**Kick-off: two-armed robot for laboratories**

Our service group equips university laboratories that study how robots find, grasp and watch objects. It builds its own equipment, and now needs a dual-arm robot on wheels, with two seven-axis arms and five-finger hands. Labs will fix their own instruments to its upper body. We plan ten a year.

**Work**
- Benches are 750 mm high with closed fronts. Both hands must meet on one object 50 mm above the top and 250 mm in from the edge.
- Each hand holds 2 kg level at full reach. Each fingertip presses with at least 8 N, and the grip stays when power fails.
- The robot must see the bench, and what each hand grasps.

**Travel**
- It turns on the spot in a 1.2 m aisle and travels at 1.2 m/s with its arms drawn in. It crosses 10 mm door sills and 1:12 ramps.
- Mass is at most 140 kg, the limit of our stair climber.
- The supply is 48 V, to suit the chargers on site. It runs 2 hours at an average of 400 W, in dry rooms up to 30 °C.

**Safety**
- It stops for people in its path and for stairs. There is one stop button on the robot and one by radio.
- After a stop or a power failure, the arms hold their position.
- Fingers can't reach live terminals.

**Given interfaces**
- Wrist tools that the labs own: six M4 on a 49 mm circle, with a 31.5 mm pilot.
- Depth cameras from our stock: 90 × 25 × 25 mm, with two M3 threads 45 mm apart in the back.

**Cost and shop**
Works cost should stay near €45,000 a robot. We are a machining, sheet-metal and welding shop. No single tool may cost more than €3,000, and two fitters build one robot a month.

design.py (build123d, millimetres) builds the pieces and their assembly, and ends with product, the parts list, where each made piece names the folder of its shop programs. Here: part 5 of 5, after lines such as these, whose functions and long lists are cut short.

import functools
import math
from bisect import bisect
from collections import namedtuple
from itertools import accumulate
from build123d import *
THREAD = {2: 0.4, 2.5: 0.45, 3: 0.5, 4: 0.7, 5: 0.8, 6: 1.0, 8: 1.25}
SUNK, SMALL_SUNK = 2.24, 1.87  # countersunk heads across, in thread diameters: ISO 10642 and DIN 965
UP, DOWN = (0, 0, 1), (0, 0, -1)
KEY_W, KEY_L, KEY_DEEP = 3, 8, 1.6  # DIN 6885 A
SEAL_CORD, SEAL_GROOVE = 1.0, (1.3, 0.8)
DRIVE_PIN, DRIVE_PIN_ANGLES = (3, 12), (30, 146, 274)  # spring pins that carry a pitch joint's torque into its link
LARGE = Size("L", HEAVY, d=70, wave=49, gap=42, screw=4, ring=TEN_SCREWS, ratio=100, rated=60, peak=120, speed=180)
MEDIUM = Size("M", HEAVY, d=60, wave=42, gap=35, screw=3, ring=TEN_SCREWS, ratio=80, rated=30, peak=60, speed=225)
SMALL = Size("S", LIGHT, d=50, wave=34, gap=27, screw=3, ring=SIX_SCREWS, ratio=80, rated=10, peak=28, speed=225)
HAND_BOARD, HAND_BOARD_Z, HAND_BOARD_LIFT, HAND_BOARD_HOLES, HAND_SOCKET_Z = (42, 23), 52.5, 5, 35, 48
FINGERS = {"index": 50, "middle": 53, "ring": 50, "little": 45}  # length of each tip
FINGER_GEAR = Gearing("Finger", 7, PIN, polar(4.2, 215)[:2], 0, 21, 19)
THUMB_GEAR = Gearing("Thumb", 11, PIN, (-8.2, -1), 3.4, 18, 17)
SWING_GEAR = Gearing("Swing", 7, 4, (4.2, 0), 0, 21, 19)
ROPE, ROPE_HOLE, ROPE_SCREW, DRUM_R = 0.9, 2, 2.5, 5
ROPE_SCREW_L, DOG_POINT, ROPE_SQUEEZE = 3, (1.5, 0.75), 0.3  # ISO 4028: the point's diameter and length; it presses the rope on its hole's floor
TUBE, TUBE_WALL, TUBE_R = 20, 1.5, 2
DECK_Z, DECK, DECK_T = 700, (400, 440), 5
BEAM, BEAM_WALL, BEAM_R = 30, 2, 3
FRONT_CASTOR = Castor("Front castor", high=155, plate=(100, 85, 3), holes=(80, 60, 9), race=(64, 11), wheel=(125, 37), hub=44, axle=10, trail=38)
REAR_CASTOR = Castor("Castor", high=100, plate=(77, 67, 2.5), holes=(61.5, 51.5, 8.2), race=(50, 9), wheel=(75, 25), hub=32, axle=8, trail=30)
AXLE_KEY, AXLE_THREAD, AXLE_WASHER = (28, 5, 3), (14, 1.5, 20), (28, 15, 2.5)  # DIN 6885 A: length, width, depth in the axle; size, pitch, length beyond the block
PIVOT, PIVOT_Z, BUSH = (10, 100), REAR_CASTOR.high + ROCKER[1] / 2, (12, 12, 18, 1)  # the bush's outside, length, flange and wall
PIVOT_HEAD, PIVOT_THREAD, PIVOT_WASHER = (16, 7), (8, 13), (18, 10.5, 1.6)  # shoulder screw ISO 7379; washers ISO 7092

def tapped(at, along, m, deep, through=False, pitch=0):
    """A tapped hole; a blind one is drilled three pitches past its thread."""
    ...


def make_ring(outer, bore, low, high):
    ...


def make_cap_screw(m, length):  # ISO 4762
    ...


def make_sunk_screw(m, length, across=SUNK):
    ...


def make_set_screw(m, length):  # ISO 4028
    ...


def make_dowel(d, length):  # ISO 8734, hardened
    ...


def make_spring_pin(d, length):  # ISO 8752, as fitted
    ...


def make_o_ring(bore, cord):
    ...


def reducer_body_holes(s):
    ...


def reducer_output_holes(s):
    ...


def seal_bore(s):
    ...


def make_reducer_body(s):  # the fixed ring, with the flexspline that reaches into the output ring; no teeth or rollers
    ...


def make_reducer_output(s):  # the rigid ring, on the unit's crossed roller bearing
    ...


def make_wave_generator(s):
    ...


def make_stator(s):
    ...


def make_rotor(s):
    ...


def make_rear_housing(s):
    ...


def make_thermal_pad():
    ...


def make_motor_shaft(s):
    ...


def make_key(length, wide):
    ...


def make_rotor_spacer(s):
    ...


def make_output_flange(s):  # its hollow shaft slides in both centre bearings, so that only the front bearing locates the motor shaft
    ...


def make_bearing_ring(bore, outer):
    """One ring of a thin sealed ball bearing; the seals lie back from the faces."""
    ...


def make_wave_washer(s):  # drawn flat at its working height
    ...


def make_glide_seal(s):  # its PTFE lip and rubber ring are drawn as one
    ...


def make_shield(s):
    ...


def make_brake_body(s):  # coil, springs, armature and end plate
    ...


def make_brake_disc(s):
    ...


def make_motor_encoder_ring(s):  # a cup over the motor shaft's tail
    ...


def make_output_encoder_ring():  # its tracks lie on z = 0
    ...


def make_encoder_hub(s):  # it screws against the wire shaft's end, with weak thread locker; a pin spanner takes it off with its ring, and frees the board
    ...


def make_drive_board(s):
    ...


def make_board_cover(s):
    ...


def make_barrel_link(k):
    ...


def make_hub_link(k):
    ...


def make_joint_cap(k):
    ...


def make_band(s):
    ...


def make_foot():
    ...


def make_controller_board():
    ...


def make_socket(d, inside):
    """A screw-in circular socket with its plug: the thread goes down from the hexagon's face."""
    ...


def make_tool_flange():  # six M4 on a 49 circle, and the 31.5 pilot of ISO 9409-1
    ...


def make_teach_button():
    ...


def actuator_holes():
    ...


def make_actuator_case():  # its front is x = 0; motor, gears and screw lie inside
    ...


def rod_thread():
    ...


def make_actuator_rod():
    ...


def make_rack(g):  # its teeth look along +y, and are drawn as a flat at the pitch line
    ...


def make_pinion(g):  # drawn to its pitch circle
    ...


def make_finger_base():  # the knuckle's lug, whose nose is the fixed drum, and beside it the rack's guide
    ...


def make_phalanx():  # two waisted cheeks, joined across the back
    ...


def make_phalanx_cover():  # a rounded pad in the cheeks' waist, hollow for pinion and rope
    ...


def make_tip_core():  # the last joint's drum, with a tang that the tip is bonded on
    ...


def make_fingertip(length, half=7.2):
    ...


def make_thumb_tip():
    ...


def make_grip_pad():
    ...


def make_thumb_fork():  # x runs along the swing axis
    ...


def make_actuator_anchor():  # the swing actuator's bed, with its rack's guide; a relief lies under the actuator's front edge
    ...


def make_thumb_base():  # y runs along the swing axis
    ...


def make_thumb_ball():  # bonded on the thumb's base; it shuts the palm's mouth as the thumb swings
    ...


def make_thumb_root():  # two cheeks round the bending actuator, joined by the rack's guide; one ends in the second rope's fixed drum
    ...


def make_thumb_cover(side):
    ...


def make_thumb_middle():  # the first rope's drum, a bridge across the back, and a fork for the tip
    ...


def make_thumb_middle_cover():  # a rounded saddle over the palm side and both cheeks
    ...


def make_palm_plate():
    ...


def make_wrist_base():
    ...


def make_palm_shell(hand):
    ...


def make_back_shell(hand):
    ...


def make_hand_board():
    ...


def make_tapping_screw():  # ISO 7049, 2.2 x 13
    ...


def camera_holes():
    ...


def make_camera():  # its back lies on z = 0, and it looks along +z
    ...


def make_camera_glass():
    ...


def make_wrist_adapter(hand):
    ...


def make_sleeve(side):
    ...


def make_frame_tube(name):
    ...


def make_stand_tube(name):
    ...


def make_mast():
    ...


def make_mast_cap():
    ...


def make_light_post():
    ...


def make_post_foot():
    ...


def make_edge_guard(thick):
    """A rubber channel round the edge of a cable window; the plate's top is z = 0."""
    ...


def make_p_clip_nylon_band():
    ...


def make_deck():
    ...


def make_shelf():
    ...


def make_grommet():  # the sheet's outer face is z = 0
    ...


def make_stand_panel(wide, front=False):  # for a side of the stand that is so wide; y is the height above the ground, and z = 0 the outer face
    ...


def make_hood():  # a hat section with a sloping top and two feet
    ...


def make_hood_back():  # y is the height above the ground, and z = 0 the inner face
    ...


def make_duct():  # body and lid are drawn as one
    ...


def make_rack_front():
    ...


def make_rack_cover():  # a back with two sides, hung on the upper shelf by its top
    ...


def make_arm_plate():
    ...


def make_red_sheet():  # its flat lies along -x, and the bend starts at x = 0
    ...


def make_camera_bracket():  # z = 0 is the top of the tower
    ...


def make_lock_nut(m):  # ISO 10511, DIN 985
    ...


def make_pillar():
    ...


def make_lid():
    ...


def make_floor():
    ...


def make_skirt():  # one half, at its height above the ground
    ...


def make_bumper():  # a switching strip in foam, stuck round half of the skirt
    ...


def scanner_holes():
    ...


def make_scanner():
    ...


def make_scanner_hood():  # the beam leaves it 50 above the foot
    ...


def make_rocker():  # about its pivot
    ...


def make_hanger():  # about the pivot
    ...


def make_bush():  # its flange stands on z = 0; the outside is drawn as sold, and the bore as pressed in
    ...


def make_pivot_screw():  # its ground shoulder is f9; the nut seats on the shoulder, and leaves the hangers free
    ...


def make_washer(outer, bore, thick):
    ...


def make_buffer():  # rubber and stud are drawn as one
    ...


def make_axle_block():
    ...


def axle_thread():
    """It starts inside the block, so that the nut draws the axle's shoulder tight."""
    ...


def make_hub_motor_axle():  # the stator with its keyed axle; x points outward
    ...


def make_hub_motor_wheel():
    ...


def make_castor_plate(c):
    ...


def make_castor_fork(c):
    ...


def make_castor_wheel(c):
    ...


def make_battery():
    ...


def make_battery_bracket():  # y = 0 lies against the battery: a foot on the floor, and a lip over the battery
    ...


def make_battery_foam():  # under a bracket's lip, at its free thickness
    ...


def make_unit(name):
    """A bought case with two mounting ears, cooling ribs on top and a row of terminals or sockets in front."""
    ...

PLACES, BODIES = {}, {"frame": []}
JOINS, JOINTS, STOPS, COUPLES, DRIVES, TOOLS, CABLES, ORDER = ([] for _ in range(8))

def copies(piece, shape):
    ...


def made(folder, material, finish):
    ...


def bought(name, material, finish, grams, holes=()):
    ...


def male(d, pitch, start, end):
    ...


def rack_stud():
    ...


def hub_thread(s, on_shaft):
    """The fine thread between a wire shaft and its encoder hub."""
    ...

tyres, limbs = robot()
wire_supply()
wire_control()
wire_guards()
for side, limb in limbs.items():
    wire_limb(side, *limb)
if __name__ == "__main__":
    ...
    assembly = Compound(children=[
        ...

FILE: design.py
        *copies("Rear housing S", make_rear_housing(SMALL)),  # Rear housing S
        *copies("Output flange S", make_output_flange(SMALL)),  # Output flange S
        *copies("Shield S", make_shield(SMALL)),  # Shield S
        *copies("Reducer body S", make_reducer_body(SMALL)),  # Reducer body S
        *copies("Reducer output S", make_reducer_output(SMALL)),  # Reducer output S
        *copies("Wave generator S", make_wave_generator(SMALL)),  # Wave generator S
        *copies("Stator S", make_stator(SMALL)),  # Stator S
        *copies("Rotor S", make_rotor(SMALL)),  # Rotor S
        *copies("O-ring S", make_o_ring(seal_bore(SMALL), SEAL_CORD)),  # O-ring S
        *copies("Motor shaft ML", make_motor_shaft(MEDIUM)),  # Motor shaft ML
        *copies("Rotor spacer ML", make_rotor_spacer(MEDIUM)),  # Rotor spacer ML
        *copies("Drive board ML", make_drive_board(MEDIUM)),  # Drive board ML
        *copies("Thermal pad", make_thermal_pad()),  # Thermal pad
        *copies("Board cover ML", make_board_cover(MEDIUM)),  # Board cover ML
        *copies("Glide seal ML", make_glide_seal(MEDIUM)),  # Glide seal ML
        *copies("Wave washer ML", make_wave_washer(MEDIUM)),  # Wave washer ML
        *copies("Motor encoder ring ML", make_motor_encoder_ring(MEDIUM)),  # Motor encoder ring ML
        *copies("Encoder hub ML", make_encoder_hub(MEDIUM)),  # Encoder hub ML
        *copies("Motor shaft S", make_motor_shaft(SMALL)),  # Motor shaft S
        *copies("Rotor spacer S", make_rotor_spacer(SMALL)),  # Rotor spacer S
        *copies("Drive board S", make_drive_board(SMALL)),  # Drive board S
        *copies("Board cover S", make_board_cover(SMALL)),  # Board cover S
        *copies("Glide seal S", make_glide_seal(SMALL)),  # Glide seal S
        *copies("Wave washer S", make_wave_washer(SMALL)),  # Wave washer S
        *copies("Motor encoder ring S", make_motor_encoder_ring(SMALL)),  # Motor encoder ring S
        *copies("Encoder hub S", make_encoder_hub(SMALL)),  # Encoder hub S
        *copies("Output encoder ring", make_output_encoder_ring()),  # Output encoder ring
        *copies("Brake body", make_brake_body(MEDIUM)),  # Brake body
        *copies("Brake disc", make_brake_disc(MEDIUM)),  # Brake disc
        *copies("Key", make_key(KEY_L, KEY_W)),  # Key
        *copies("Bearing 6700 inner", make_bearing_ring(10, outer=False)),  # Bearing 6700 inner
        *copies("Bearing 6700 outer", make_bearing_ring(10, outer=True)),  # Bearing 6700 outer
        *copies("Bearing 6701 inner", make_bearing_ring(12, outer=False)),  # Bearing 6701 inner
        *copies("Bearing 6701 outer", make_bearing_ring(12, outer=True)),  # Bearing 6701 outer
        *copies("Bearing 6703 inner", make_bearing_ring(17, outer=False)),  # Bearing 6703 inner
        *copies("Bearing 6703 outer", make_bearing_ring(17, outer=True)),  # Bearing 6703 outer
        *copies("Bearing 6704 inner", make_bearing_ring(20, outer=False)),  # Bearing 6704 inner
        *copies("Bearing 6704 outer", make_bearing_ring(20, outer=True)),  # Bearing 6704 outer
        *copies("Bearing 6705 inner", make_bearing_ring(25, outer=False)),  # Bearing 6705 inner
        *copies("Bearing 6705 outer", make_bearing_ring(25, outer=True)),  # Bearing 6705 outer
        *copies("Foot", make_foot()),  # Foot
        *copies("Link 1", make_barrel_link(0)),  # Link 1
        *copies("Link 2", make_hub_link(0)),  # Link 2
        *copies("Link 3", make_barrel_link(1)),  # Link 3
        *copies("Link 4", make_hub_link(1)),  # Link 4
        *copies("Link 5", make_barrel_link(2)),  # Link 5
        *copies("Link 6", make_hub_link(2)),  # Link 6
        *copies("Joint cap L", make_joint_cap(0)),  # Joint cap L
        *copies("Band L", make_band(LARGE)),  # Band L
        *copies("Joint cap M", make_joint_cap(1)),  # Joint cap M
        *copies("Band M", make_band(MEDIUM)),  # Band M
        *copies("Joint cap S", make_joint_cap(2)),  # Joint cap S
        *copies("Band S", make_band(SMALL)),  # Band S
        *copies("Tool flange", make_tool_flange()),  # Tool flange
        *copies("Controller board", make_controller_board()),  # Controller board
        *copies("Power socket", make_socket(12, 8)),  # Power socket
        *copies("Network socket", make_socket(12, 8)),  # Network socket
        *copies("Stop socket", make_socket(8, 5)),  # Stop socket
        *copies("Teach button", make_teach_button()),  # Teach button
        *copies("Wrist adapter left", make_wrist_adapter(1)),  # Wrist adapter left
        *copies("Wrist adapter right", make_wrist_adapter(-1)),  # Wrist adapter right
        *copies("Wrist base", make_wrist_base()),  # Wrist base
        *copies("Palm plate", make_palm_plate()),  # Palm plate
        *copies("Palm shell left", make_palm_shell(1)),  # Palm shell left
        *copies("Back shell left", make_back_shell(1)),  # Back shell left
        *copies("Palm shell right", make_palm_shell(-1)),  # Palm shell right
        *copies("Back shell right", make_back_shell(-1)),  # Back shell right
        *copies("Finger base", make_finger_base()),  # Finger base
        *copies("Phalanx", make_phalanx()),  # Phalanx
        *copies("Phalanx cover", make_phalanx_cover()),  # Phalanx cover
        *copies("Tip core", make_tip_core()),  # Tip core
        *copies("Fingertip 45", make_fingertip(45)),  # Fingertip 45
        *copies("Fingertip 50", make_fingertip(50)),  # Fingertip 50
        *copies("Fingertip 53", make_fingertip(53)),  # Fingertip 53
        *copies("Grip pad", make_grip_pad()),  # Grip pad
        *copies("Thumb fork", make_thumb_fork()),  # Thumb fork
        *copies("Actuator anchor", make_actuator_anchor()),  # Actuator anchor
        *copies("Thumb base", make_thumb_base()),  # Thumb base
        *copies("Thumb ball", make_thumb_ball()),  # Thumb ball
        *copies("Thumb root", make_thumb_root()),  # Thumb root
        *copies("Thumb cover left", make_thumb_cover(1)),  # Thumb cover left
        *copies("Thumb cover right", make_thumb_cover(-1)),  # Thumb cover right
        *copies("Thumb middle", make_thumb_middle()),  # Thumb middle
        *copies("Thumb middle cover", make_thumb_middle_cover()),  # Thumb middle cover
        *copies("Thumb tip", make_thumb_tip()),  # Thumb tip
        *copies("Hand board", make_hand_board()),  # Hand board
        *copies("Actuator case", make_actuator_case()),  # Actuator case
        *copies("Actuator rod", make_actuator_rod()),  # Actuator rod
        *copies("Finger rack", make_rack(FINGER_GEAR)),  # Finger rack
        *copies("Finger pinion", make_pinion(FINGER_GEAR)),  # Finger pinion
        *copies("Thumb rack", make_rack(THUMB_GEAR)),  # Thumb rack
        *copies("Thumb pinion", make_pinion(THUMB_GEAR)),  # Thumb pinion
        *copies("Swing rack", make_rack(SWING_GEAR)),  # Swing rack
        *copies("Swing pinion", make_pinion(SWING_GEAR)),  # Swing pinion
        *copies("Hand socket", make_socket(8, 5)),  # Hand socket
        *copies("Board spacer", make_ring(4, 2.2, 0, HAND_BOARD_LIFT)),  # Board spacer
        *copies("Tapping screw 2.2x13", make_tapping_screw()),  # Tapping screw 2.2x13
        *copies("Depth camera", make_camera()),  # Depth camera
        *copies("Depth camera glass", make_camera_glass()),  # Depth camera glass
        *copies("Upright", make_frame_tube("Upright")),  # Upright
        *copies("Top rail", make_frame_tube("Top rail")),  # Top rail
        *copies("Rail", make_frame_tube("Rail")),  # Rail
        *copies("Wing rail", make_frame_tube("Wing rail")),  # Wing rail
        *copies("Wing post", make_frame_tube("Wing post")),  # Wing post
        *copies("Camera rail", make_frame_tube("Camera rail")),  # Camera rail
        *copies("Diagonal", make_frame_tube("Diagonal")),  # Diagonal
        *copies("Foot brace", make_frame_tube("Foot brace")),  # Foot brace
        *copies("Stand post", make_stand_tube("Stand post")),  # Stand post
        *copies("Stand end rail", make_stand_tube("Stand end rail")),  # Stand end rail
        *copies("Stand side rail", make_stand_tube("Stand side rail")),  # Stand side rail
        *copies("Rack post", make_stand_tube("Rack post")),  # Rack post
        *copies("Rack rail", make_stand_tube("Rack rail")),  # Rack rail
        *copies("Deck", make_deck()),  # Deck
        *copies("Arm plate", make_arm_plate()),  # Arm plate
        *copies("Red sheet", make_red_sheet()),  # Red sheet
        *copies("Camera bracket", make_camera_bracket()),  # Camera bracket
        *copies("Mast", make_mast()),  # Mast
        *copies("Mast cap", make_mast_cap()),  # Mast cap
        *copies("Shelf", make_shelf()),  # Shelf
        *copies("Front panel", make_stand_panel(DECK[0], front=True)),  # Front panel
        *copies("Side panel", make_stand_panel(DECK[1])),  # Side panel
        *copies("Hood", make_hood()),  # Hood
        *copies("Hood back", make_hood_back()),  # Hood back
        *copies("Rack front", make_rack_front()),  # Rack front
        *copies("Rack cover", make_rack_cover()),  # Rack cover
        *copies("Cable duct", make_duct()),  # Cable duct
        *copies("Grommet", make_grommet()),  # Grommet
        *copies("Light post", make_light_post()),  # Light post
        *copies("Chassis lid", make_lid()),  # Chassis lid
        *copies("Chassis floor", make_floor()),  # Chassis floor
        *copies("Skirt", make_skirt()),  # Skirt
        *copies("Pillar", make_pillar()),  # Pillar
        *copies("Axle block", make_axle_block()),  # Axle block
        *copies("Battery bracket", make_battery_bracket()),  # Battery bracket
        *copies("Hub motor axle", make_hub_motor_axle()),  # Hub motor axle
        *copies("Hub motor wheel", make_hub_motor_wheel()),  # Hub motor wheel
        *copies("Castor plate", make_castor_plate(REAR_CASTOR)),  # Castor plate
        *copies("Castor fork", make_castor_fork(REAR_CASTOR)),  # Castor fork
        *copies("Castor wheel", make_castor_wheel(REAR_CASTOR)),  # Castor wheel
        *copies("Front castor plate", make_castor_plate(FRONT_CASTOR)),  # Front castor plate
        *copies("Front castor fork", make_castor_fork(FRONT_CASTOR)),  # Front castor fork
        *copies("Front castor wheel", make_castor_wheel(FRONT_CASTOR)),  # Front castor wheel
        *copies("Rocker", make_rocker()),  # Rocker
        *copies("Rocker hanger", make_hanger()),  # Rocker hanger
        *copies("Rocker bush", make_bush()),  # Rocker bush
        *copies("Rocker buffer", make_buffer()),  # Rocker buffer
        *copies("Pivot screw", make_pivot_screw()),  # Pivot screw
        *copies("Pivot washer", make_washer(*PIVOT_WASHER)),  # Pivot washer
        *copies("Axle key", make_key(*AXLE_KEY[:2])),  # Axle key
        *copies("Axle washer", make_washer(*AXLE_WASHER)),  # Axle washer
        *copies("Axle nut", make_lock_nut(AXLE_THREAD[0])),  # Axle nut
        *copies("Bumper", make_bumper()),  # Bumper
        *copies("Laser scanner", make_scanner()),  # Laser scanner
        *copies("Laser scanner hood", make_scanner_hood()),  # Laser scanner hood
        *copies("Drop sensor", make_unit("Drop sensor")),  # Drop sensor
        *copies("Standby battery", make_unit("Standby battery")),  # Standby battery
        *copies("Release station", make_unit("Release station")),  # Release station
        *copies("Battery foam", make_battery_foam()),  # Battery foam
        *copies("Battery", make_battery()),  # Battery
        *copies("Wheel driver", make_unit("Wheel driver")),  # Wheel driver
        *copies("Converter", make_unit("Converter")),  # Converter
        *copies("Fuse block", make_unit("Fuse block")),  # Fuse block
        *copies("Contactor", make_unit("Contactor")),  # Contactor
        *copies("Brake chopper", make_unit("Brake chopper")),  # Brake chopper
        *copies("Computer", make_unit("Computer")),  # Computer
        *copies("Network switch", make_unit("Network switch")),  # Network switch
        *copies("USB hub", make_unit("USB hub")),  # USB hub
        *copies("Main switch", make_unit("Main switch")),  # Main switch
        *copies("Charge socket", make_unit("Charge socket")),  # Charge socket
        *copies("Stop station", make_unit("Stop station")),  # Stop station
        *copies("Stop receiver", make_unit("Stop receiver")),  # Stop receiver
        *copies("Safety relay", make_unit("Safety relay")),  # Safety relay
        *copies("Serial converter", make_unit("Serial converter")),  # Serial converter
        *copies("Hand terminals", make_unit("Hand terminals")),  # Hand terminals
        *copies("Sleeve 20", make_sleeve(TUBE)),  # Sleeve 20
        *copies("Sleeve 30", make_sleeve(BEAM)),  # Sleeve 30
        *copies("Post foot", make_post_foot()),  # Post foot
        *copies("Edge guard 1.5", make_edge_guard(1.5)),  # Edge guard 1.5
        *copies("Edge guard 4", make_edge_guard(4)),  # Edge guard 4
        *copies("Edge guard 5", make_edge_guard(5)),  # Edge guard 5
        *copies("Edge guard 8", make_edge_guard(8)),  # Edge guard 8
        *copies("Cable clip", make_p_clip_nylon_band()),  # Cable clip
        *copies("Lock nut M4", make_lock_nut(4)),  # Lock nut M4
        *copies("Lock nut M5", make_lock_nut(5)),  # Lock nut M5
        *copies("Lock nut M6", make_lock_nut(6)),  # Lock nut M6
        *copies("Lock nut M8", make_lock_nut(8)),  # Lock nut M8
        *copies("Cap screw M8x20", make_cap_screw(8, 20)),  # Cap screw M8x20
        *copies("Cap screw M8x35", make_cap_screw(8, 35)),  # Cap screw M8x35
        *copies("Cap screw M6x20", make_cap_screw(6, 20)),  # Cap screw M6x20
        *copies("Cap screw M5x10", make_cap_screw(5, 10)),  # Cap screw M5x10
        *copies("Cap screw M8x25", make_cap_screw(8, 25)),  # Cap screw M8x25
        *copies("Cap screw M5x16", make_cap_screw(5, 16)),  # Cap screw M5x16
        *copies("Cap screw M5x8", make_cap_screw(5, 8)),  # Cap screw M5x8
        *copies("Cap screw M4x6", make_cap_screw(4, 6)),  # Cap screw M4x6
        *copies("Cap screw M4x10", make_cap_screw(4, 10)),  # Cap screw M4x10
        *copies("Cap screw M6x40", make_cap_screw(6, 40)),  # Cap screw M6x40
        *copies("Cap screw M6x45", make_cap_screw(6, 45)),  # Cap screw M6x45
        *copies("Cap screw M4x8", make_cap_screw(4, 8)),  # Cap screw M4x8
        *copies("Cap screw M4x35", make_cap_screw(4, 35)),  # Cap screw M4x35
        *copies("Cap screw M3x8", make_cap_screw(3, 8)),  # Cap screw M3x8
        *copies("Cap screw M5x40", make_cap_screw(5, 40)),  # Cap screw M5x40
        *copies("Dowel 4x10", make_dowel(4, 10)),  # Dowel 4x10
        *copies("Cap screw M2.5x8", make_cap_screw(2.5, 8)),  # Cap screw M2.5x8
        *copies("Cap screw M2x12", make_cap_screw(2, 12)),  # Cap screw M2x12
        *copies("Cap screw M2.5x50", make_cap_screw(2.5, 50)),  # Cap screw M2.5x50
        *copies("Cap screw M2x10", make_cap_screw(2, 10)),  # Cap screw M2x10
        *copies("Countersunk screw M2.5x8", make_sunk_screw(2.5, 8)),  # Countersunk screw M2.5x8
        *copies("Countersunk screw M2.5x6", make_sunk_screw(2.5, 6)),  # Countersunk screw M2.5x6
        *copies("Countersunk screw M2.5x14", make_sunk_screw(2.5, 14)),  # Countersunk screw M2.5x14
        *copies("Seam screw M4x10", make_sunk_screw(4, 10, SMALL_SUNK)),  # Seam screw M4x10
        *copies("Seam screw M3x8", make_sunk_screw(3, 8, SMALL_SUNK)),  # Seam screw M3x8
        *copies("Spring pin 3x12", make_spring_pin(*DRIVE_PIN)),  # Spring pin 3x12
        *copies("Cap screw M2.5x14", make_cap_screw(2.5, 14)),  # Cap screw M2.5x14
        *copies("Cap screw M2.5x35", make_cap_screw(2.5, 35)),  # Cap screw M2.5x35
        *copies("Cap screw M5x18", make_cap_screw(5, 18)),  # Cap screw M5x18
        *copies("Cap screw M4x12", make_cap_screw(4, 12)),  # Cap screw M4x12
        *copies("Cap screw M3x10", make_cap_screw(3, 10)),  # Cap screw M3x10
        *copies("Dowel 2.5x10", make_dowel(2.5, 10)),  # Dowel 2.5x10
        *copies("Dowel 2.5x6", make_dowel(2.5, 6)),  # Dowel 2.5x6
        *copies("Dowel 2.5x14", make_dowel(2.5, 14)),  # Dowel 2.5x14
        *copies("Dowel 2.5x20", make_dowel(2.5, 20)),  # Dowel 2.5x20
        *copies("Dowel 4x24", make_dowel(4, 24)),  # Dowel 4x24
        *copies("Set screw M2.5x3", make_set_screw(ROPE_SCREW, ROPE_SCREW_L)),  # Set screw M2.5x3
        *copies("Dowel 2.5x16", make_dowel(2.5, 16)),  # Dowel 2.5x16
        *copies("Countersunk screw M3x16", make_sunk_screw(3, 16)),  # Countersunk screw M3x16
    ])

    pieces = {
        "Motor housing L": made("motor_housing_l", "aluminium 6061-T6", "aluminium"),
        "Rear housing L": made("rear_housing_l", "aluminium 6061-T6", "aluminium"),
        "Output flange L": made("output_flange_l", "aluminium 7075-T6", "aluminium") | hub_thread(LARGE, on_shaft=True),
        "Shield L": made("shield_l", "galvanised steel DX51D", "zinc steel"),
        "Reducer body L": bought("strain wave reducer with crossed roller bearing, size 20, 100 to 1, 60 N m", "alloy steel", "bright steel", 185, reducer_body_holes(LARGE)),
        "Reducer output L": bought("strain wave reducer with crossed roller bearing, size 20, 100 to 1, 60 N m", "bearing steel", "bright steel", 145, reducer_output_holes(LARGE)),
        "Wave generator L": bought("strain wave reducer with crossed roller bearing, size 20, 100 to 1, 60 N m", "alloy steel", "grey steel", 90),
        "Stator L": bought("frameless torque motor 60 x 16, 24 V, 0.8 N m", "laminated silicon steel and copper", "copper", 175),
        "Rotor L": bought("frameless torque motor 60 x 16, 24 V, 0.8 N m", "steel ring with neodymium magnets", "nickel", 95),
        "O-ring L": {"bought": "ORING 52.5x1", "material": "rubber NBR"},
        "Motor housing M": made("motor_housing_m", "aluminium 6061-T6", "aluminium"),
        "Rear housing M": made("rear_housing_m", "aluminium 6061-T6", "aluminium"),
        "Output flange M": made("output_flange_m", "aluminium 7075-T6", "aluminium") | hub_thread(MEDIUM, on_shaft=True),
        "Shield M": made("shield_m", "galvanised steel DX51D", "zinc steel"),
        "Reducer body M": bought("strain wave reducer with crossed roller bearing, size 17, 80 to 1, 30 N m", "alloy steel", "bright steel", 135, reducer_body_holes(MEDIUM)),
        "Reducer output M": bought("strain wave reducer with crossed roller bearing, size 17, 80 to 1, 30 N m", "bearing steel", "bright steel", 105, reducer_output_holes(MEDIUM)),
        "Wave generator M": bought("strain wave reducer with crossed roller bearing, size 17, 80 to 1, 30 N m", "alloy steel", "grey steel", 60),
        "Stator M": bought("frameless torque motor 50 x 16, 24 V, 0.5 N m", "laminated silicon steel and copper", "copper", 122),
        "Rotor M": bought("frameless torque motor 50 x 16, 24 V, 0.5 N m", "steel ring with neodymium magnets", "nickel", 62),
        "O-ring M": {"bought": "ORING 45.5x1", "material": "rubber NBR"},
        "Motor housing S": made("motor_housing_s", "aluminium 6061-T6", "aluminium"),
        "Rear housing S": made("rear_housing_s", "aluminium 6061-T6", "aluminium"),
        "Output flange S": made("output_flange_s", "aluminium 7075-T6", "aluminium") | hub_thread(SMALL, on_shaft=True),
        "Shield S": made("shield_s", "galvanised steel DX51D", "zinc steel"),
        "Reducer body S": bought("strain wave reducer with crossed roller bearing, size 14, 80 to 1, 10 N m", "alloy steel", "bright steel", 85, reducer_body_holes(SMALL)),
        "Reducer output S": bought("strain wave reducer with crossed roller bearing, size 14, 80 to 1, 10 N m", "bearing steel", "bright steel", 75, reducer_output_holes(SMALL)),
        "Wave generator S": bought("strain wave reducer with crossed roller bearing, size 14, 80 to 1, 10 N m", "alloy steel", "grey steel", 35),
        "Stator S": bought("frameless torque motor 40 x 12, 24 V, 0.17 N m", "laminated silicon steel and copper", "copper", 68),
        "Rotor S": bought("frameless torque motor 40 x 12, 24 V, 0.17 N m", "steel ring with neodymium magnets", "nickel", 26),
        "O-ring S": {"bought": "ORING 37.5x1", "material": "rubber NBR"},
        "Motor shaft ML": made("motor_shaft_ml", "aluminium 7075-T6", "aluminium"),
        "Rotor spacer ML": made("rotor_spacer_ml", "aluminium 6061-T6", "aluminium"),
        "Drive board ML": made("drive_board_ml", "FR4", "green"),
        "Thermal pad": made("thermal_pad", "silicone", "grey"),
        "Board cover ML": made("board_cover_ml", "PA12", "black plastic"),
        "Glide seal ML": bought("rotary glide seal 25 x 29.5 x 1.8, PTFE lip in a rubber ring", "rubber NBR", "brown plastic", 0.6),
        "Wave washer ML": bought("wave spring washer for bearing 6704, 30 N", "spring steel", "blackened steel", 0.2),
        "Motor encoder ring ML": bought("magnetic nonius encoder ring 29, two axial tracks of 32 and 31 pole pairs, bore 20", "bonded ferrite on steel", "dark grey", 8),
        "Encoder hub ML": made("encoder_hub_ml", "brass C360", "brass") | hub_thread(MEDIUM, on_shaft=False),
        "Motor shaft S": made("motor_shaft_s", "aluminium 7075-T6", "aluminium"),
        "Rotor spacer S": made("rotor_spacer_s", "aluminium 6061-T6", "aluminium"),
        "Drive board S": made("drive_board_s", "FR4", "green"),
        "Board cover S": made("board_cover_s", "PA12", "black plastic"),
        "Glide seal S": bought("rotary glide seal 20 x 24.5 x 1.8, PTFE lip in a rubber ring", "rubber NBR", "brown plastic", 0.6),
        "Wave washer S": bought("wave spring washer for bearing 6703, 30 N", "spring steel", "blackened steel", 0.2),
        "Motor encoder ring S": bought("magnetic nonius encoder ring 29, two axial tracks of 32 and 31 pole pairs, bore 17", "bonded ferrite on steel", "dark grey", 8),
        "Encoder hub S": made("encoder_hub_s", "brass C360", "brass") | hub_thread(SMALL, on_shaft=False),
        "Output encoder ring": bought("magnetic nonius encoder ring 29, two axial tracks of 32 and 31 pole pairs, bore 16", "bonded ferrite on steel", "dark grey", 2.5),
        "Brake body": bought("spring-applied brake 1 N m, 24 V, bore 20, 49 x 9", "steel and copper", "blackened steel", 68),
        "Brake disc": bought("spring-applied brake 1 N m, 24 V, bore 20, 49 x 9", "steel with friction lining", "grey steel", 14),
        "Key": bought("parallel key DIN6885 A 3 x 3 x 8, steel C45", "steel C45", "steel", 0.5),

        "Bearing 6700 inner": bought("ball bearing 6700-2RS, 10 x 15 x 4", "bearing steel", "bright steel", 0.7),
        "Bearing 6700 outer": bought("ball bearing 6700-2RS, 10 x 15 x 4", "bearing steel", "bright steel", 0.7),
        "Bearing 6701 inner": bought("ball bearing 6701-2RS, 12 x 18 x 4", "bearing steel", "bright steel", 1.5),
        "Bearing 6701 outer": bought("ball bearing 6701-2RS, 12 x 18 x 4", "bearing steel", "bright steel", 1.5),
        "Bearing 6703 inner": bought("ball bearing 6703-2RS C3, 17 x 23 x 4", "bearing steel", "bright steel", 2),
        "Bearing 6703 outer": bought("ball bearing 6703-2RS C3, 17 x 23 x 4", "bearing steel", "bright steel", 2),
        "Bearing 6704 inner": bought("ball bearing 6704-2RS C3, 20 x 27 x 4", "bearing steel", "bright steel", 2.8),
        "Bearing 6704 outer": bought("ball bearing 6704-2RS C3, 20 x 27 x 4", "bearing steel", "bright steel", 2.8),
        "Bearing 6705 inner": bought("ball bearing 6705-2RS C3, 25 x 32 x 4", "bearing steel", "bright steel", 3.5),
        "Bearing 6705 outer": bought("ball bearing 6705-2RS C3, 25 x 32 x 4", "bearing steel", "bright steel", 3.5),
        "Foot": made("foot", "aluminium 6061-T6", "white paint"),
        "Link 1": made("link_1", "aluminium A356", "white paint"),
        "Link 2": made("link_2", "aluminium A356", "white paint"),
        "Link 3": made("link_3", "aluminium A356", "white paint"),
        "Link 4": made("link_4", "aluminium A356", "white paint"),
        "Link 5": made("link_5", "aluminium A356", "white paint"),
        "Link 6": made("link_6", "aluminium A356", "white paint"),
        "Joint cap L": made("joint_cap_l", "PA12", "#2a2a28 plastic"),
        "Band L": made("band_l", "silicone", "black rubber"),
        "Joint cap M": made("joint_cap_m", "PA12", "#2a2a28 plastic"),
        "Band M": made("band_m", "silicone", "black rubber"),
        "Joint cap S": made("joint_cap_s", "PA12", "#2a2a28 plastic"),
        "Band S": made("band_s", "silicone", "black rubber"),
        "Tool flange": made("tool_flange", "aluminium 6061-T6", "aluminium"),
        "Controller board": made("controller_board", "FR4", "green"),
        "Power socket": bought("M12 power socket with plug, L-coded, 24 V, four contacts of 16 A", "brass", "nickel", 30) | male(12, 1, 0, -8),
        "Network socket": bought("M12 Ethernet socket with plug, D-coded", "brass", "nickel", 26) | male(12, 1, 0, -8),
        "Stop socket": bought("M8 socket with plug, 4 pins, 24 V 4 A", "brass", "nickel", 9) | male(8, 0.75, 0, -5),
        "Teach button": bought("push button 8 mm, 24 V 0.1 A, blue cap", "brass", "#4058e0 plastic", 4) | male(8, 0.75, 0, -13),
        "Wrist adapter left": made("wrist_adapter_left", "PA12", "#d2b419 plastic"),
        "Wrist adapter right": made("wrist_adapter_right", "PA12", "#d2b419 plastic"),
        "Wrist base": made("wrist_base", "aluminium 6061-T6", "aluminium"),
        "Palm plate": made("palm_plate", "aluminium 5052-H32", "black anodised aluminium"),
        "Palm shell left": made("palm_shell_left", "PA12", "black plastic"),
        "Back shell left": made("back_shell_left", "PA12", "#b8babd paint"),
        "Palm shell right": made("palm_shell_right", "PA12", "black plastic"),
        "Back shell right": made("back_shell_right", "PA12", "#b8babd paint"),
        "Finger base": made("finger_base", "aluminium 7075-T6", "aluminium"),
        "Phalanx": made("phalanx", "aluminium 7075-T6", "aluminium"),
        "Phalanx cover": made("phalanx_cover", "PA12", "black plastic"),
        "Tip core": made("tip_core", "aluminium 7075-T6", "aluminium"),
        "Fingertip 45": made("fingertip_45", "PA12", "black plastic"),
        "Fingertip 50": made("fingertip_50", "PA12", "black plastic"),
        "Fingertip 53": made("fingertip_53", "PA12", "black plastic"),
        "Grip pad": made("grip_pad", "rubber", "black rubber"),
        "Thumb fork": made("thumb_fork", "aluminium 7075-T6", "aluminium"),
        "Actuator anchor": made("actuator_anchor", "aluminium 7075-T6", "aluminium"),
        "Thumb base": made("thumb_base", "aluminium 7075-T6", "aluminium"),
        "Thumb ball": made("thumb_ball", "PA12", "black plastic"),
        "Thumb root": made("thumb_root", "aluminium 7075-T6", "aluminium"),
        "Thumb cover left": made("thumb_cover_left", "PA12", "black plastic"),
        "Thumb cover right": made("thumb_cover_right", "PA12", "black plastic"),
        "Thumb middle": made("thumb_middle", "aluminium 7075-T6", "aluminium"),
        "Thumb middle cover": made("thumb_middle_cover", "PA12", "black plastic"),
        "Thumb tip": made("thumb_tip", "PA12", "black plastic"),
        "Hand board": made("hand_board", "FR4", "green"),
        "Actuator case": bought("micro linear servo actuator 24 V 7 W, self-locking screw, 120 N at 13 mm/s, 220 N stalled, stroke 12, with position and force sensors", "aluminium and steel", "dark grey", 26, actuator_holes()),
        "Actuator rod": bought("micro linear servo actuator 24 V 7 W, self-locking screw, 120 N at 13 mm/s, 220 N stalled, stroke 12, with position and force sensors", "stainless steel", "stainless steel", 2, rod_thread()),
        "Finger rack": bought("rack and pinion set, module 0.5: round rack 5 x 21 with M3 stud, pinion of 28 teeth, bore 2.5, with pin hole", "hardened steel", "bright steel", 3.3) | rack_stud(),
        "Finger pinion": bought("rack and pinion set, module 0.5: round rack 5 x 21 with M3 stud, pinion of 28 teeth, bore 2.5, with pin hole", "hardened steel", "bright steel", 5.7),
        "Thumb rack": bought("rack and pinion set, module 0.5: round rack 5 x 18 with M3 stud, pinion of 44 teeth, bore 2.5, with pin hole", "hardened steel", "bright steel", 2.9) | rack_stud(),
        "Thumb pinion": bought("rack and pinion set, module 0.5: round rack 5 x 18 with M3 stud, pinion of 44 teeth, bore 2.5, with pin hole", "hardened steel", "bright steel", 15.4),
        "Swing rack": bought("rack and pinion set, module 0.5: round rack 5 x 21 with M3 stud, pinion of 28 teeth, bore 4, with pin hole", "hardened steel", "bright steel", 3.3) | rack_stud(),
        "Swing pinion": bought("rack and pinion set, module 0.5: round rack 5 x 21 with M3 stud, pinion of 28 teeth, bore 4, with pin hole", "hardened steel", "bright steel", 5.4),
        "Hand socket": bought("M8 socket with plug, 4 pins, 24 V 4 A", "brass", "nickel", 9) | male(8, 0.75, 0, -5),
        "Board spacer": bought("nylon spacer sleeve 4 x 2.2 x 5", "PA6", "white plastic", 0.1),
        "Tapping screw 2.2x13": {"bought": "TAPPING 2.2x13"},
        "Depth camera": bought("stereo depth camera 90 x 25 x 25, USB 3, 5 V 3.5 W", "aluminium", "#d8d8d4 paint", 68, camera_holes()),
        "Depth camera glass": bought("stereo depth camera 90 x 25 x 25, USB 3, 5 V 3.5 W", "glass", "#16161a plastic", 4),
        "Upright": made("upright", "mild steel S235", "#57544e paint"),
        "Top rail": made("top_rail", "mild steel S235", "#57544e paint"),
        "Rail": made("rail", "mild steel S235", "#57544e paint"),
        "Wing rail": made("wing_rail", "mild steel S235", "#57544e paint"),
        "Wing post": made("wing_post", "mild steel S235", "#57544e paint"),
        "Camera rail": made("camera_rail", "mild steel S235", "#57544e paint"),
        "Diagonal": made("diagonal", "mild steel S235", "#57544e paint"),
        "Foot brace": made("foot_brace", "mild steel S235", "#57544e paint"),
        "Stand post": made("stand_post", "mild steel S235", "#1e1e20 paint"),
        "Stand end rail": made("stand_end_rail", "mild steel S235", "#1e1e20 paint"),
        "Stand side rail": made("stand_side_rail", "mild steel S235", "#1e1e20 paint"),
        "Rack post": made("rack_post", "mild steel S235", "#1e1e20 paint"),
        "Rack rail": made("rack_rail", "mild steel S235", "#1e1e20 paint"),
        "Deck": made("deck", "mild steel S235", "#6c6a66 paint"),
        "Arm plate": made("arm_plate", "aluminium 6061-T6", "#5a5956 paint"),
        "Red sheet": made("red_sheet", "ABS", "#e8485a plastic"),
        "Camera bracket": made("camera_bracket", "PA12", "black plastic"),
        "Mast": made("mast", "mild steel S235", "#1e1e20 paint"),
        "Mast cap": made("mast_cap", "mild steel S235", "#1e1e20 paint"),
        "Shelf": made("shelf", "mild steel S235", "#1e1e20 paint"),
        "Front panel": made("front_panel", "aluminium 5052-H32", "#2a2a2c paint"),
        "Side panel": made("side_panel", "aluminium 5052-H32", "#2a2a2c paint"),
        "Hood": made("hood", "aluminium 5052-H32", "#2a2a2c paint"),
        "Hood back": made("hood_back", "aluminium 5052-H32", "#2a2a2c paint"),
        "Rack front": made("rack_front", "aluminium 5052-H32", "#3c3834 paint"),
        "Rack cover": made("rack_cover", "aluminium 5052-H32", "#2a2a2c paint"),
        "Cable duct": bought("self-adhesive cable trunking 60 x 40 with lid, 190 long", "PVC", "black plastic", 76),
        "Grommet": bought("rubber grommet, bore 4, for an 8 hole in 1.5 sheet", "rubber EPDM", "black rubber", 0.4),
        "Light post": made("light_post", "aluminium 6063-T6", "aluminium"),
        "Chassis lid": made("chassis_lid", "mild steel S235", "#4a4844 paint"),
        "Chassis floor": made("chassis_floor", "aluminium 5052-H32", "#1e1e20 paint"),
        "Skirt": made("skirt", "aluminium 5052-H32", "#38383a paint"),
        "Pillar": made("pillar", "aluminium 6061-T6", "aluminium"),
        "Axle block": made("axle_block", "aluminium 6061-T6", "aluminium"),
        "Battery bracket": made("battery_bracket", "galvanised steel DX51D", "zinc steel"),
        "Hub motor axle": bought("hub motor wheel 170 x 50, 48 V 350 W, 8 N m, with keyed axle, encoder, solid tyre and spring-applied brake 24 V, 12 N m", "steel and copper", "steel", 2300) | {"threads": [axle_thread()]},
        "Hub motor wheel": bought("hub motor wheel 170 x 50, 48 V 350 W, 8 N m, with keyed axle, encoder, solid tyre and spring-applied brake 24 V, 12 N m", "rubber", "black rubber", 1500),
        "Castor plate": bought("plate castor that swivels, 100 high, with a 75 mm rubber wheel, 60 kg", "zinc steel", "zinc steel", 153),
        "Castor fork": bought("plate castor that swivels, 100 high, with a 75 mm rubber wheel, 60 kg", "zinc steel", "zinc steel", 130),
        "Castor wheel": bought("plate castor that swivels, 100 high, with a 75 mm rubber wheel, 60 kg", "rubber", "grey", 92),
        "Front castor plate": bought("plate castor that swivels, 155 high, with a 125 mm rubber wheel, 100 kg", "zinc steel", "zinc steel", 390),
        "Front castor fork": bought("plate castor that swivels, 155 high, with a 125 mm rubber wheel, 100 kg", "zinc steel", "zinc steel", 240),
        "Front castor wheel": bought("plate castor that swivels, 155 high, with a 125 mm rubber wheel, 100 kg", "rubber", "grey", 480),
        "Rocker": made("rocker", "aluminium 6061-T6", "aluminium"),
        "Rocker hanger": made("rocker_hanger", "aluminium 6061-T6", "aluminium"),
        "Rocker bush": bought("flanged composite bush 10 x 12 x 12, flange 18", "mild steel strip with sintered bronze and PTFE lining", "tin-plated steel", 4.17),
        "Rocker buffer": bought("tapered rubber stop buffer 25 x 20 with stud M6 x 18", "rubber", "black rubber", 19) | male(6, 1, 0, -18),
        "Pivot screw": bought("shoulder screw ISO 7379, 10 f9 x 100, M8, steel 12.9", "alloy steel", "ground steel", 77) | male(8, 1.25, -PIVOT[1], -PIVOT[1] - PIVOT_THREAD[1]),
        "Pivot washer": bought("plain washer ISO 7092, 10.5 x 18 x 1.6", "steel", "zinc steel", 2.1),
        "Axle key": bought("parallel key DIN6885 A 5 x 5 x 28, steel C45", "steel C45", "steel", 5.3),
        "Axle washer": bought("plain washer ISO 7089, 15 x 28 x 2.5", "steel", "zinc steel", 8.6),
        "Axle nut": bought("nylon-insert lock nut DIN 985 M14 x 1.5", "steel", "zinc steel", 24, [tapped((0, 0, 0), UP, AXLE_THREAD[0], 14, pitch=AXLE_THREAD[1])]),
        "Bumper": bought("self-adhesive pressure-sensitive safety bumper 50 x 25, 1335 long, with four-core lead, 24 V 10 mA", "foam", "black rubber", 360),
        "Laser scanner": bought("safety laser scanner, 275 degrees, protective field 3 m, two safe outputs, 24 V 4 W", "aluminium", "#d8b81c paint", 520, scanner_holes()),
        "Laser scanner hood": bought("safety laser scanner, 275 degrees, protective field 3 m, two safe outputs, 24 V 4 W", "PC", "#16161a plastic", 80),
        "Drop sensor": bought("multi-zone time-of-flight floor sensor, 2 m, with switching output, 24 V 1 W", "ABS", "black plastic", 55),
        "Standby battery": bought("DC standby supply 24 V 3 A with 0.8 Ah NiMH battery, charger and fuse", "ABS", "dark grey", 620),
        "Release station": bought("three hold-to-run push buttons 24 V 4 A with terminal strip, in a flanged box", "ABS", "#3c3834 plastic", 240),
        "Battery foam": bought("self-adhesive EPDM foam strip 20 x 6, 120 long", "foam", "black rubber", 2),
        "Battery": bought("lithium iron phosphate battery 48 V 20 Ah, with protection board, thermistor and 50 A fuse", "ABS", "#24407a plastic", 9500),
        "Wheel driver": bought("two-channel hub motor servo driver 48 V, 2 x 15 A, CAN, with precharge, two 24 V brake outputs, a quick-stop input and a separately fed brake release input", "aluminium", "dark grey", 450),
        "Converter": bought("DC-DC converter 48 V to 24 V, 1500 W, 62 A", "aluminium", "dark grey", 2200),
        "Fuse block": bought("blade fuse block, six ways, 100 A, with earth bar", "ABS", "black plastic", 160),
        "Contactor": bought("DC contactor 60 V 80 A, two poles and a mirror contact, coil 24 V 5 W", "ABS", "black plastic", 400),
        "Brake chopper": bought("shunt regulator 26.5 V with 100 W resistor", "aluminium", "dark grey", 140),
        "Computer": bought("embedded computer 110 x 110 x 72, 24 V 60 W, with Ethernet, USB, CAN and digital inputs", "ABS", "#3c3834 plastic", 870),
        "Network switch": bought("five-port Ethernet switch 24 V 3 W", "aluminium", "#606064 paint", 220),
        "USB hub": bought("industrial four-port USB 3 hub with its own supply input, 24 V 20 W, 0.9 A a port", "aluminium", "dark grey", 200),
        "Serial converter": bought("USB to RS485 converter with two isolated ports, 5 V 1 W", "aluminium", "#6a463a paint", 110),
        "Hand terminals": bought("terminal box with six spring terminals, 24 V 10 A", "ABS", "#8a8884 plastic", 35),
        "Main switch": bought("battery isolator switch 48 V 100 A, in a flanged box", "ABS", "black plastic", 210),
        "Charge socket": bought("two-pole charge connector 50 A with cover, flanged", "ABS", "#8a8884 plastic", 45),
        "Stop station": bought("emergency stop button with two NC contacts, and a reset button, in a flanged box", "ABS", "#d8b81c plastic", 230),
        "Stop receiver": bought("radio emergency stop receiver 24 V 3 W with two safety contacts, sold with its hand-held button", "ABS", "black plastic", 190),
        "Safety relay": bought("configurable safety relay 24 V 5 W with 20 safe inputs, monitored reset, four instant outputs and two delayed by 0.5 s", "ABS", "dark grey", 300),
        "Sleeve 20": made("sleeve_20", "mild steel S235", "steel"),
        "Sleeve 30": made("sleeve_30", "mild steel S235", "steel"),
        "Post foot": made("post_foot", "aluminium 6063-T6", "aluminium"),
        "Edge guard 1.5": bought("edge protection strip for 1.5 mm sheet, 165 long", "rubber EPDM", "black rubber", 4),
        "Edge guard 4": bought("edge protection strip for 4 mm plate, 165 long", "rubber EPDM", "black rubber", 6),
        "Edge guard 5": bought("edge protection strip for 5 mm plate, 165 long", "rubber EPDM", "black rubber", 6),
        "Edge guard 8": bought("edge protection strip for 8 mm plate, 165 long", "rubber EPDM", "black rubber", 7),
        "Cable clip": bought("nylon P-clip 8 mm, 10 wide, M4, black", "PA6", "black plastic", 0.75),
        "Lock nut M4": {"bought": "ISO10511 M4"},
        "Lock nut M5": {"bought": "ISO7040 M5"},
        "Lock nut M6": {"bought": "ISO7040 M6"},
        "Lock nut M8": {"bought": "ISO7040 M8"},
        "Cap screw M8x20": {"bought": "ISO4762 M8x20"},
        "Cap screw M8x35": {"bought": "ISO4762 M8x35"},
        "Cap screw M6x20": {"bought": "ISO4762 M6x20"},
        "Cap screw M5x10": {"bought": "ISO4762 M5x10"},
        "Cap screw M8x25": {"bought": "ISO4762 M8x25"},
        "Cap screw M5x16": {"bought": "ISO4762 M5x16"},
        "Cap screw M5x8": {"bought": "ISO4762 M5x8"},
        "Cap screw M4x6": {"bought": "ISO4762 M4x6"},
        "Cap screw M4x10": {"bought": "ISO4762 M4x10"},
        "Cap screw M6x40": {"bought": "ISO4762 M6x40"},
        "Cap screw M6x45": {"bought": "ISO4762 M6x45"},
        "Cap screw M4x8": {"bought": "ISO4762 M4x8"},
        "Cap screw M4x35": {"bought": "ISO4762 M4x35"},
        "Cap screw M3x8": {"bought": "ISO4762 M3x8"},
        "Cap screw M5x40": {"bought": "ISO4762 M5x40"},
        "Dowel 4x10": bought("hardened dowel pin 4 m6 x 10, steel, ISO 8734", "hardened steel, 60 HRC", "ground steel", 0.99),
        "Cap screw M2.5x8": {"bought": "ISO4762 M2.5x8"},
        "Cap screw M2x12": {"bought": "ISO4762 M2x12"},
        "Cap screw M2.5x50": {"bought": "ISO4762 M2.5x50"},
        "Cap screw M2x10": {"bought": "ISO4762 M2x10"},
        "Countersunk screw M2.5x8": {"bought": "ISO10642 M2.5x8"},
        "Countersunk screw M2.5x6": {"bought": "ISO10642 M2.5x6"},
        "Countersunk screw M2.5x14": {"bought": "ISO10642 M2.5x14"},
        "Seam screw M4x10": bought("countersunk Torx screw DIN 965 M4 x 10, steel 8.8", "steel", "zinc steel", 1.1) | male(4, 0.7, -2, -10),
        "Seam screw M3x8": bought("countersunk Torx screw DIN 965 M3 x 8, steel 8.8", "steel", "zinc steel", 0.5) | male(3, 0.5, -1.5, -8),
        "Spring pin 3x12": bought("heavy slotted spring pin 3 x 12, ISO 8752", "spring steel", "oiled spring steel", 0.39),
        "Cap screw M2.5x14": {"bought": "ISO4762 M2.5x14"},
        "Cap screw M2.5x35": {"bought": "ISO4762 M2.5x35"},
        "Cap screw M5x18": {"bought": "ISO4762 M5x18"},
        "Cap screw M4x12": {"bought": "ISO4762 M4x12"},
        "Cap screw M3x10": {"bought": "ISO4762 M3x10"},
        "Dowel 2.5x10": bought("hardened dowel pin 2.5 m6 x 10, steel, ISO 8734", "hardened steel, 60 HRC", "ground steel", 0.39),
        "Dowel 2.5x6": bought("hardened dowel pin 2.5 m6 x 6, steel, ISO 8734", "hardened steel, 60 HRC", "ground steel", 0.23),
        "Dowel 2.5x14": bought("hardened dowel pin 2.5 m6 x 14, steel, ISO 8734", "hardened steel, 60 HRC", "ground steel", 0.54),
        "Dowel 2.5x20": bought("hardened dowel pin 2.5 m6 x 20, steel, ISO 8734", "hardened steel, 60 HRC", "ground steel", 0.77),
        "Dowel 4x24": bought("hardened dowel pin 4 m6 x 24, steel, ISO 8734", "hardened steel, 60 HRC", "ground steel", 2.37),
        "Set screw M2.5x3": bought("hexagon socket set screw with dog point ISO 4028 M2.5 x 3, steel 45H", "alloy steel", "blackened steel", 0.07) | male(ROPE_SCREW, THREAD[ROPE_SCREW], 0, DOG_POINT[1] - ROPE_SCREW_L),
        "Dowel 2.5x16": bought("hardened dowel pin 2.5 m6 x 16, steel, ISO 8734", "hardened steel, 60 HRC", "ground steel", 0.62),
        "Countersunk screw M3x16": {"bought": "ISO10642 M3x16"},
    }
    grip = lambda side, share: {f"{side} {name}": angle * share for name, angle in zip((*FINGERS, "thumb bend"), (32, 40, 52, 60, 18))}
    swing = lambda side, *angles: {f"{side} J{k}": angle for k, angle in enumerate(angles, 1)}
    product = {
        "name": "Dual-arm robot with dexterous hands",
        "yearly": 10,
        "pieces": pieces,
        "bodies": BODIES,
        "joins": JOINS,
        "joints": JOINTS,  # the ranges are the arms' own; the controller keeps arms and hands off the frame
        "stops": STOPS,
        "couples": COUPLES,
        "drives": DRIVES,
        "tools": TOOLS,
        "rolls": {"along": [0, -1, 0], "wheels": tyres},
        # Rails:  48 V, 50 A from the battery through the main switch to the converter, and through one pole of each contactor to the wheel driver
        #         (two hub motors with their encoders and brakes, 15 A phase current); the charge socket lies on the battery's poles, behind its fuse.
        #         24 V, 62 A from the converter to the first fuse block: computer 5 A, network switch 1 A, safety relay with stop receiver, scanners, bumpers and
        #         drop sensors 3 A, standby battery 4 A, USB hub 2 A. The hub makes 5 V, 0.9 A for each of the three cameras and the serial converter.
        #         24 V through the other pole of each contactor to the second fuse block: each arm 25 A through its foot's M12 socket (two contacts a pole),
        #         both hands 4 A through the terminal box and their outside leads, the brake chopper 10 A.
        # Guards: a scanner's field (170 degrees at each end, 1 m ahead at 1.5 m/s, shorter as it slows), a bumper or a drop sensor makes the safety relay stop the wheels. It creeps up to a table
        #         at 0.1 m/s, and must then stop within half of a bumper's depth, which leaves 0.1 s for the delay of bumper, relay and brakes. It turns at 10 degrees/s at most.
        # Brakes: 24 V, 3 A from the standby battery to the release station. While one of its buttons is held, it feeds the brakes of the wheels (through their driver's
        #         release input), or of J1 to J4 of one arm (1.2 A, through the stop lead and the CAN lead; a helper holds the arm). No bridge gets power from it.
        # Stop:   the button on the mast and the radio button open both channels of the safety relay. It tells the wheel driver, the computer and, by two channels
        #         through the release station's terminals and each foot's M8 socket, both arm controllers at once to brake. Each controller board cuts its arm's bus
        #         0.12 s later without software, and both contactors drop after 0.5 s. Springs apply the brakes of the wheels and of J1 to J4,
        #         and transistors short the windings of J5 to J7.
        #         Power returns only on the reset button, and only if both mirror contacts have closed.
        # Arm:    the controller board ramps the 24 V up, and passes it and CAN to J1's drive board, and each drive board passes them on through its joint's hollow shaft; pins, planes and leads
        #         bear 35 A, and the controller holds the arm's draw under 25 A. A drive board feeds its own motor (phase current, rated and peak: 12 and 24 A in J1 and J2,
        #         8 and 16 A in J3 and J4, 3 and 9 A in J5 to J7) and its brake (0.3 A), and reads one encoder ring with each of its sides.
        #         J7's board ends the CAN bus and reads the teach button.
        # Hand:   the hand board feeds its six actuators (0.3 A each) and reads their position and force by one serial line each.
        # Data:   Ethernet from the computer through the switch to each foot, CAN to the wheel driver, USB through the hub to the cameras and the serial converter,
        #         RS485 from there to each hand.
        "cables": CABLES,
        "order": ORDER,
        "show": [
            {"move": {"roll": 120} | swing("right", -12, 22, -30, 45, -25, -25, 40) | swing("left", 35, -30, 25, -10, -35, 30, -40), "seconds": 1.6},
            {"move": grip("right", 1) | grip("left", 1) | {"right thumb swing": 7}, "seconds": 0.9},
            {"move": swing("right", 15, -10, -45, 70, 30, 30, 130) | swing("left", 20, -10, -15, 15, 40, -20, -130), "seconds": 1.6},
            {"move": grip("right", 0) | grip("left", 0) | {"right thumb swing": -40, "left thumb swing": -40}, "seconds": 0.9},
            {"move": {"roll": 0, "right thumb swing": 0, "left thumb swing": 0} | swing("right", *[0] * 7) | swing("left", *[0] * 7), "seconds": 1.5}],
        "spec": {"grams": 115000, "volts": 48, "watts": 400, "run_hours": 2},
    }
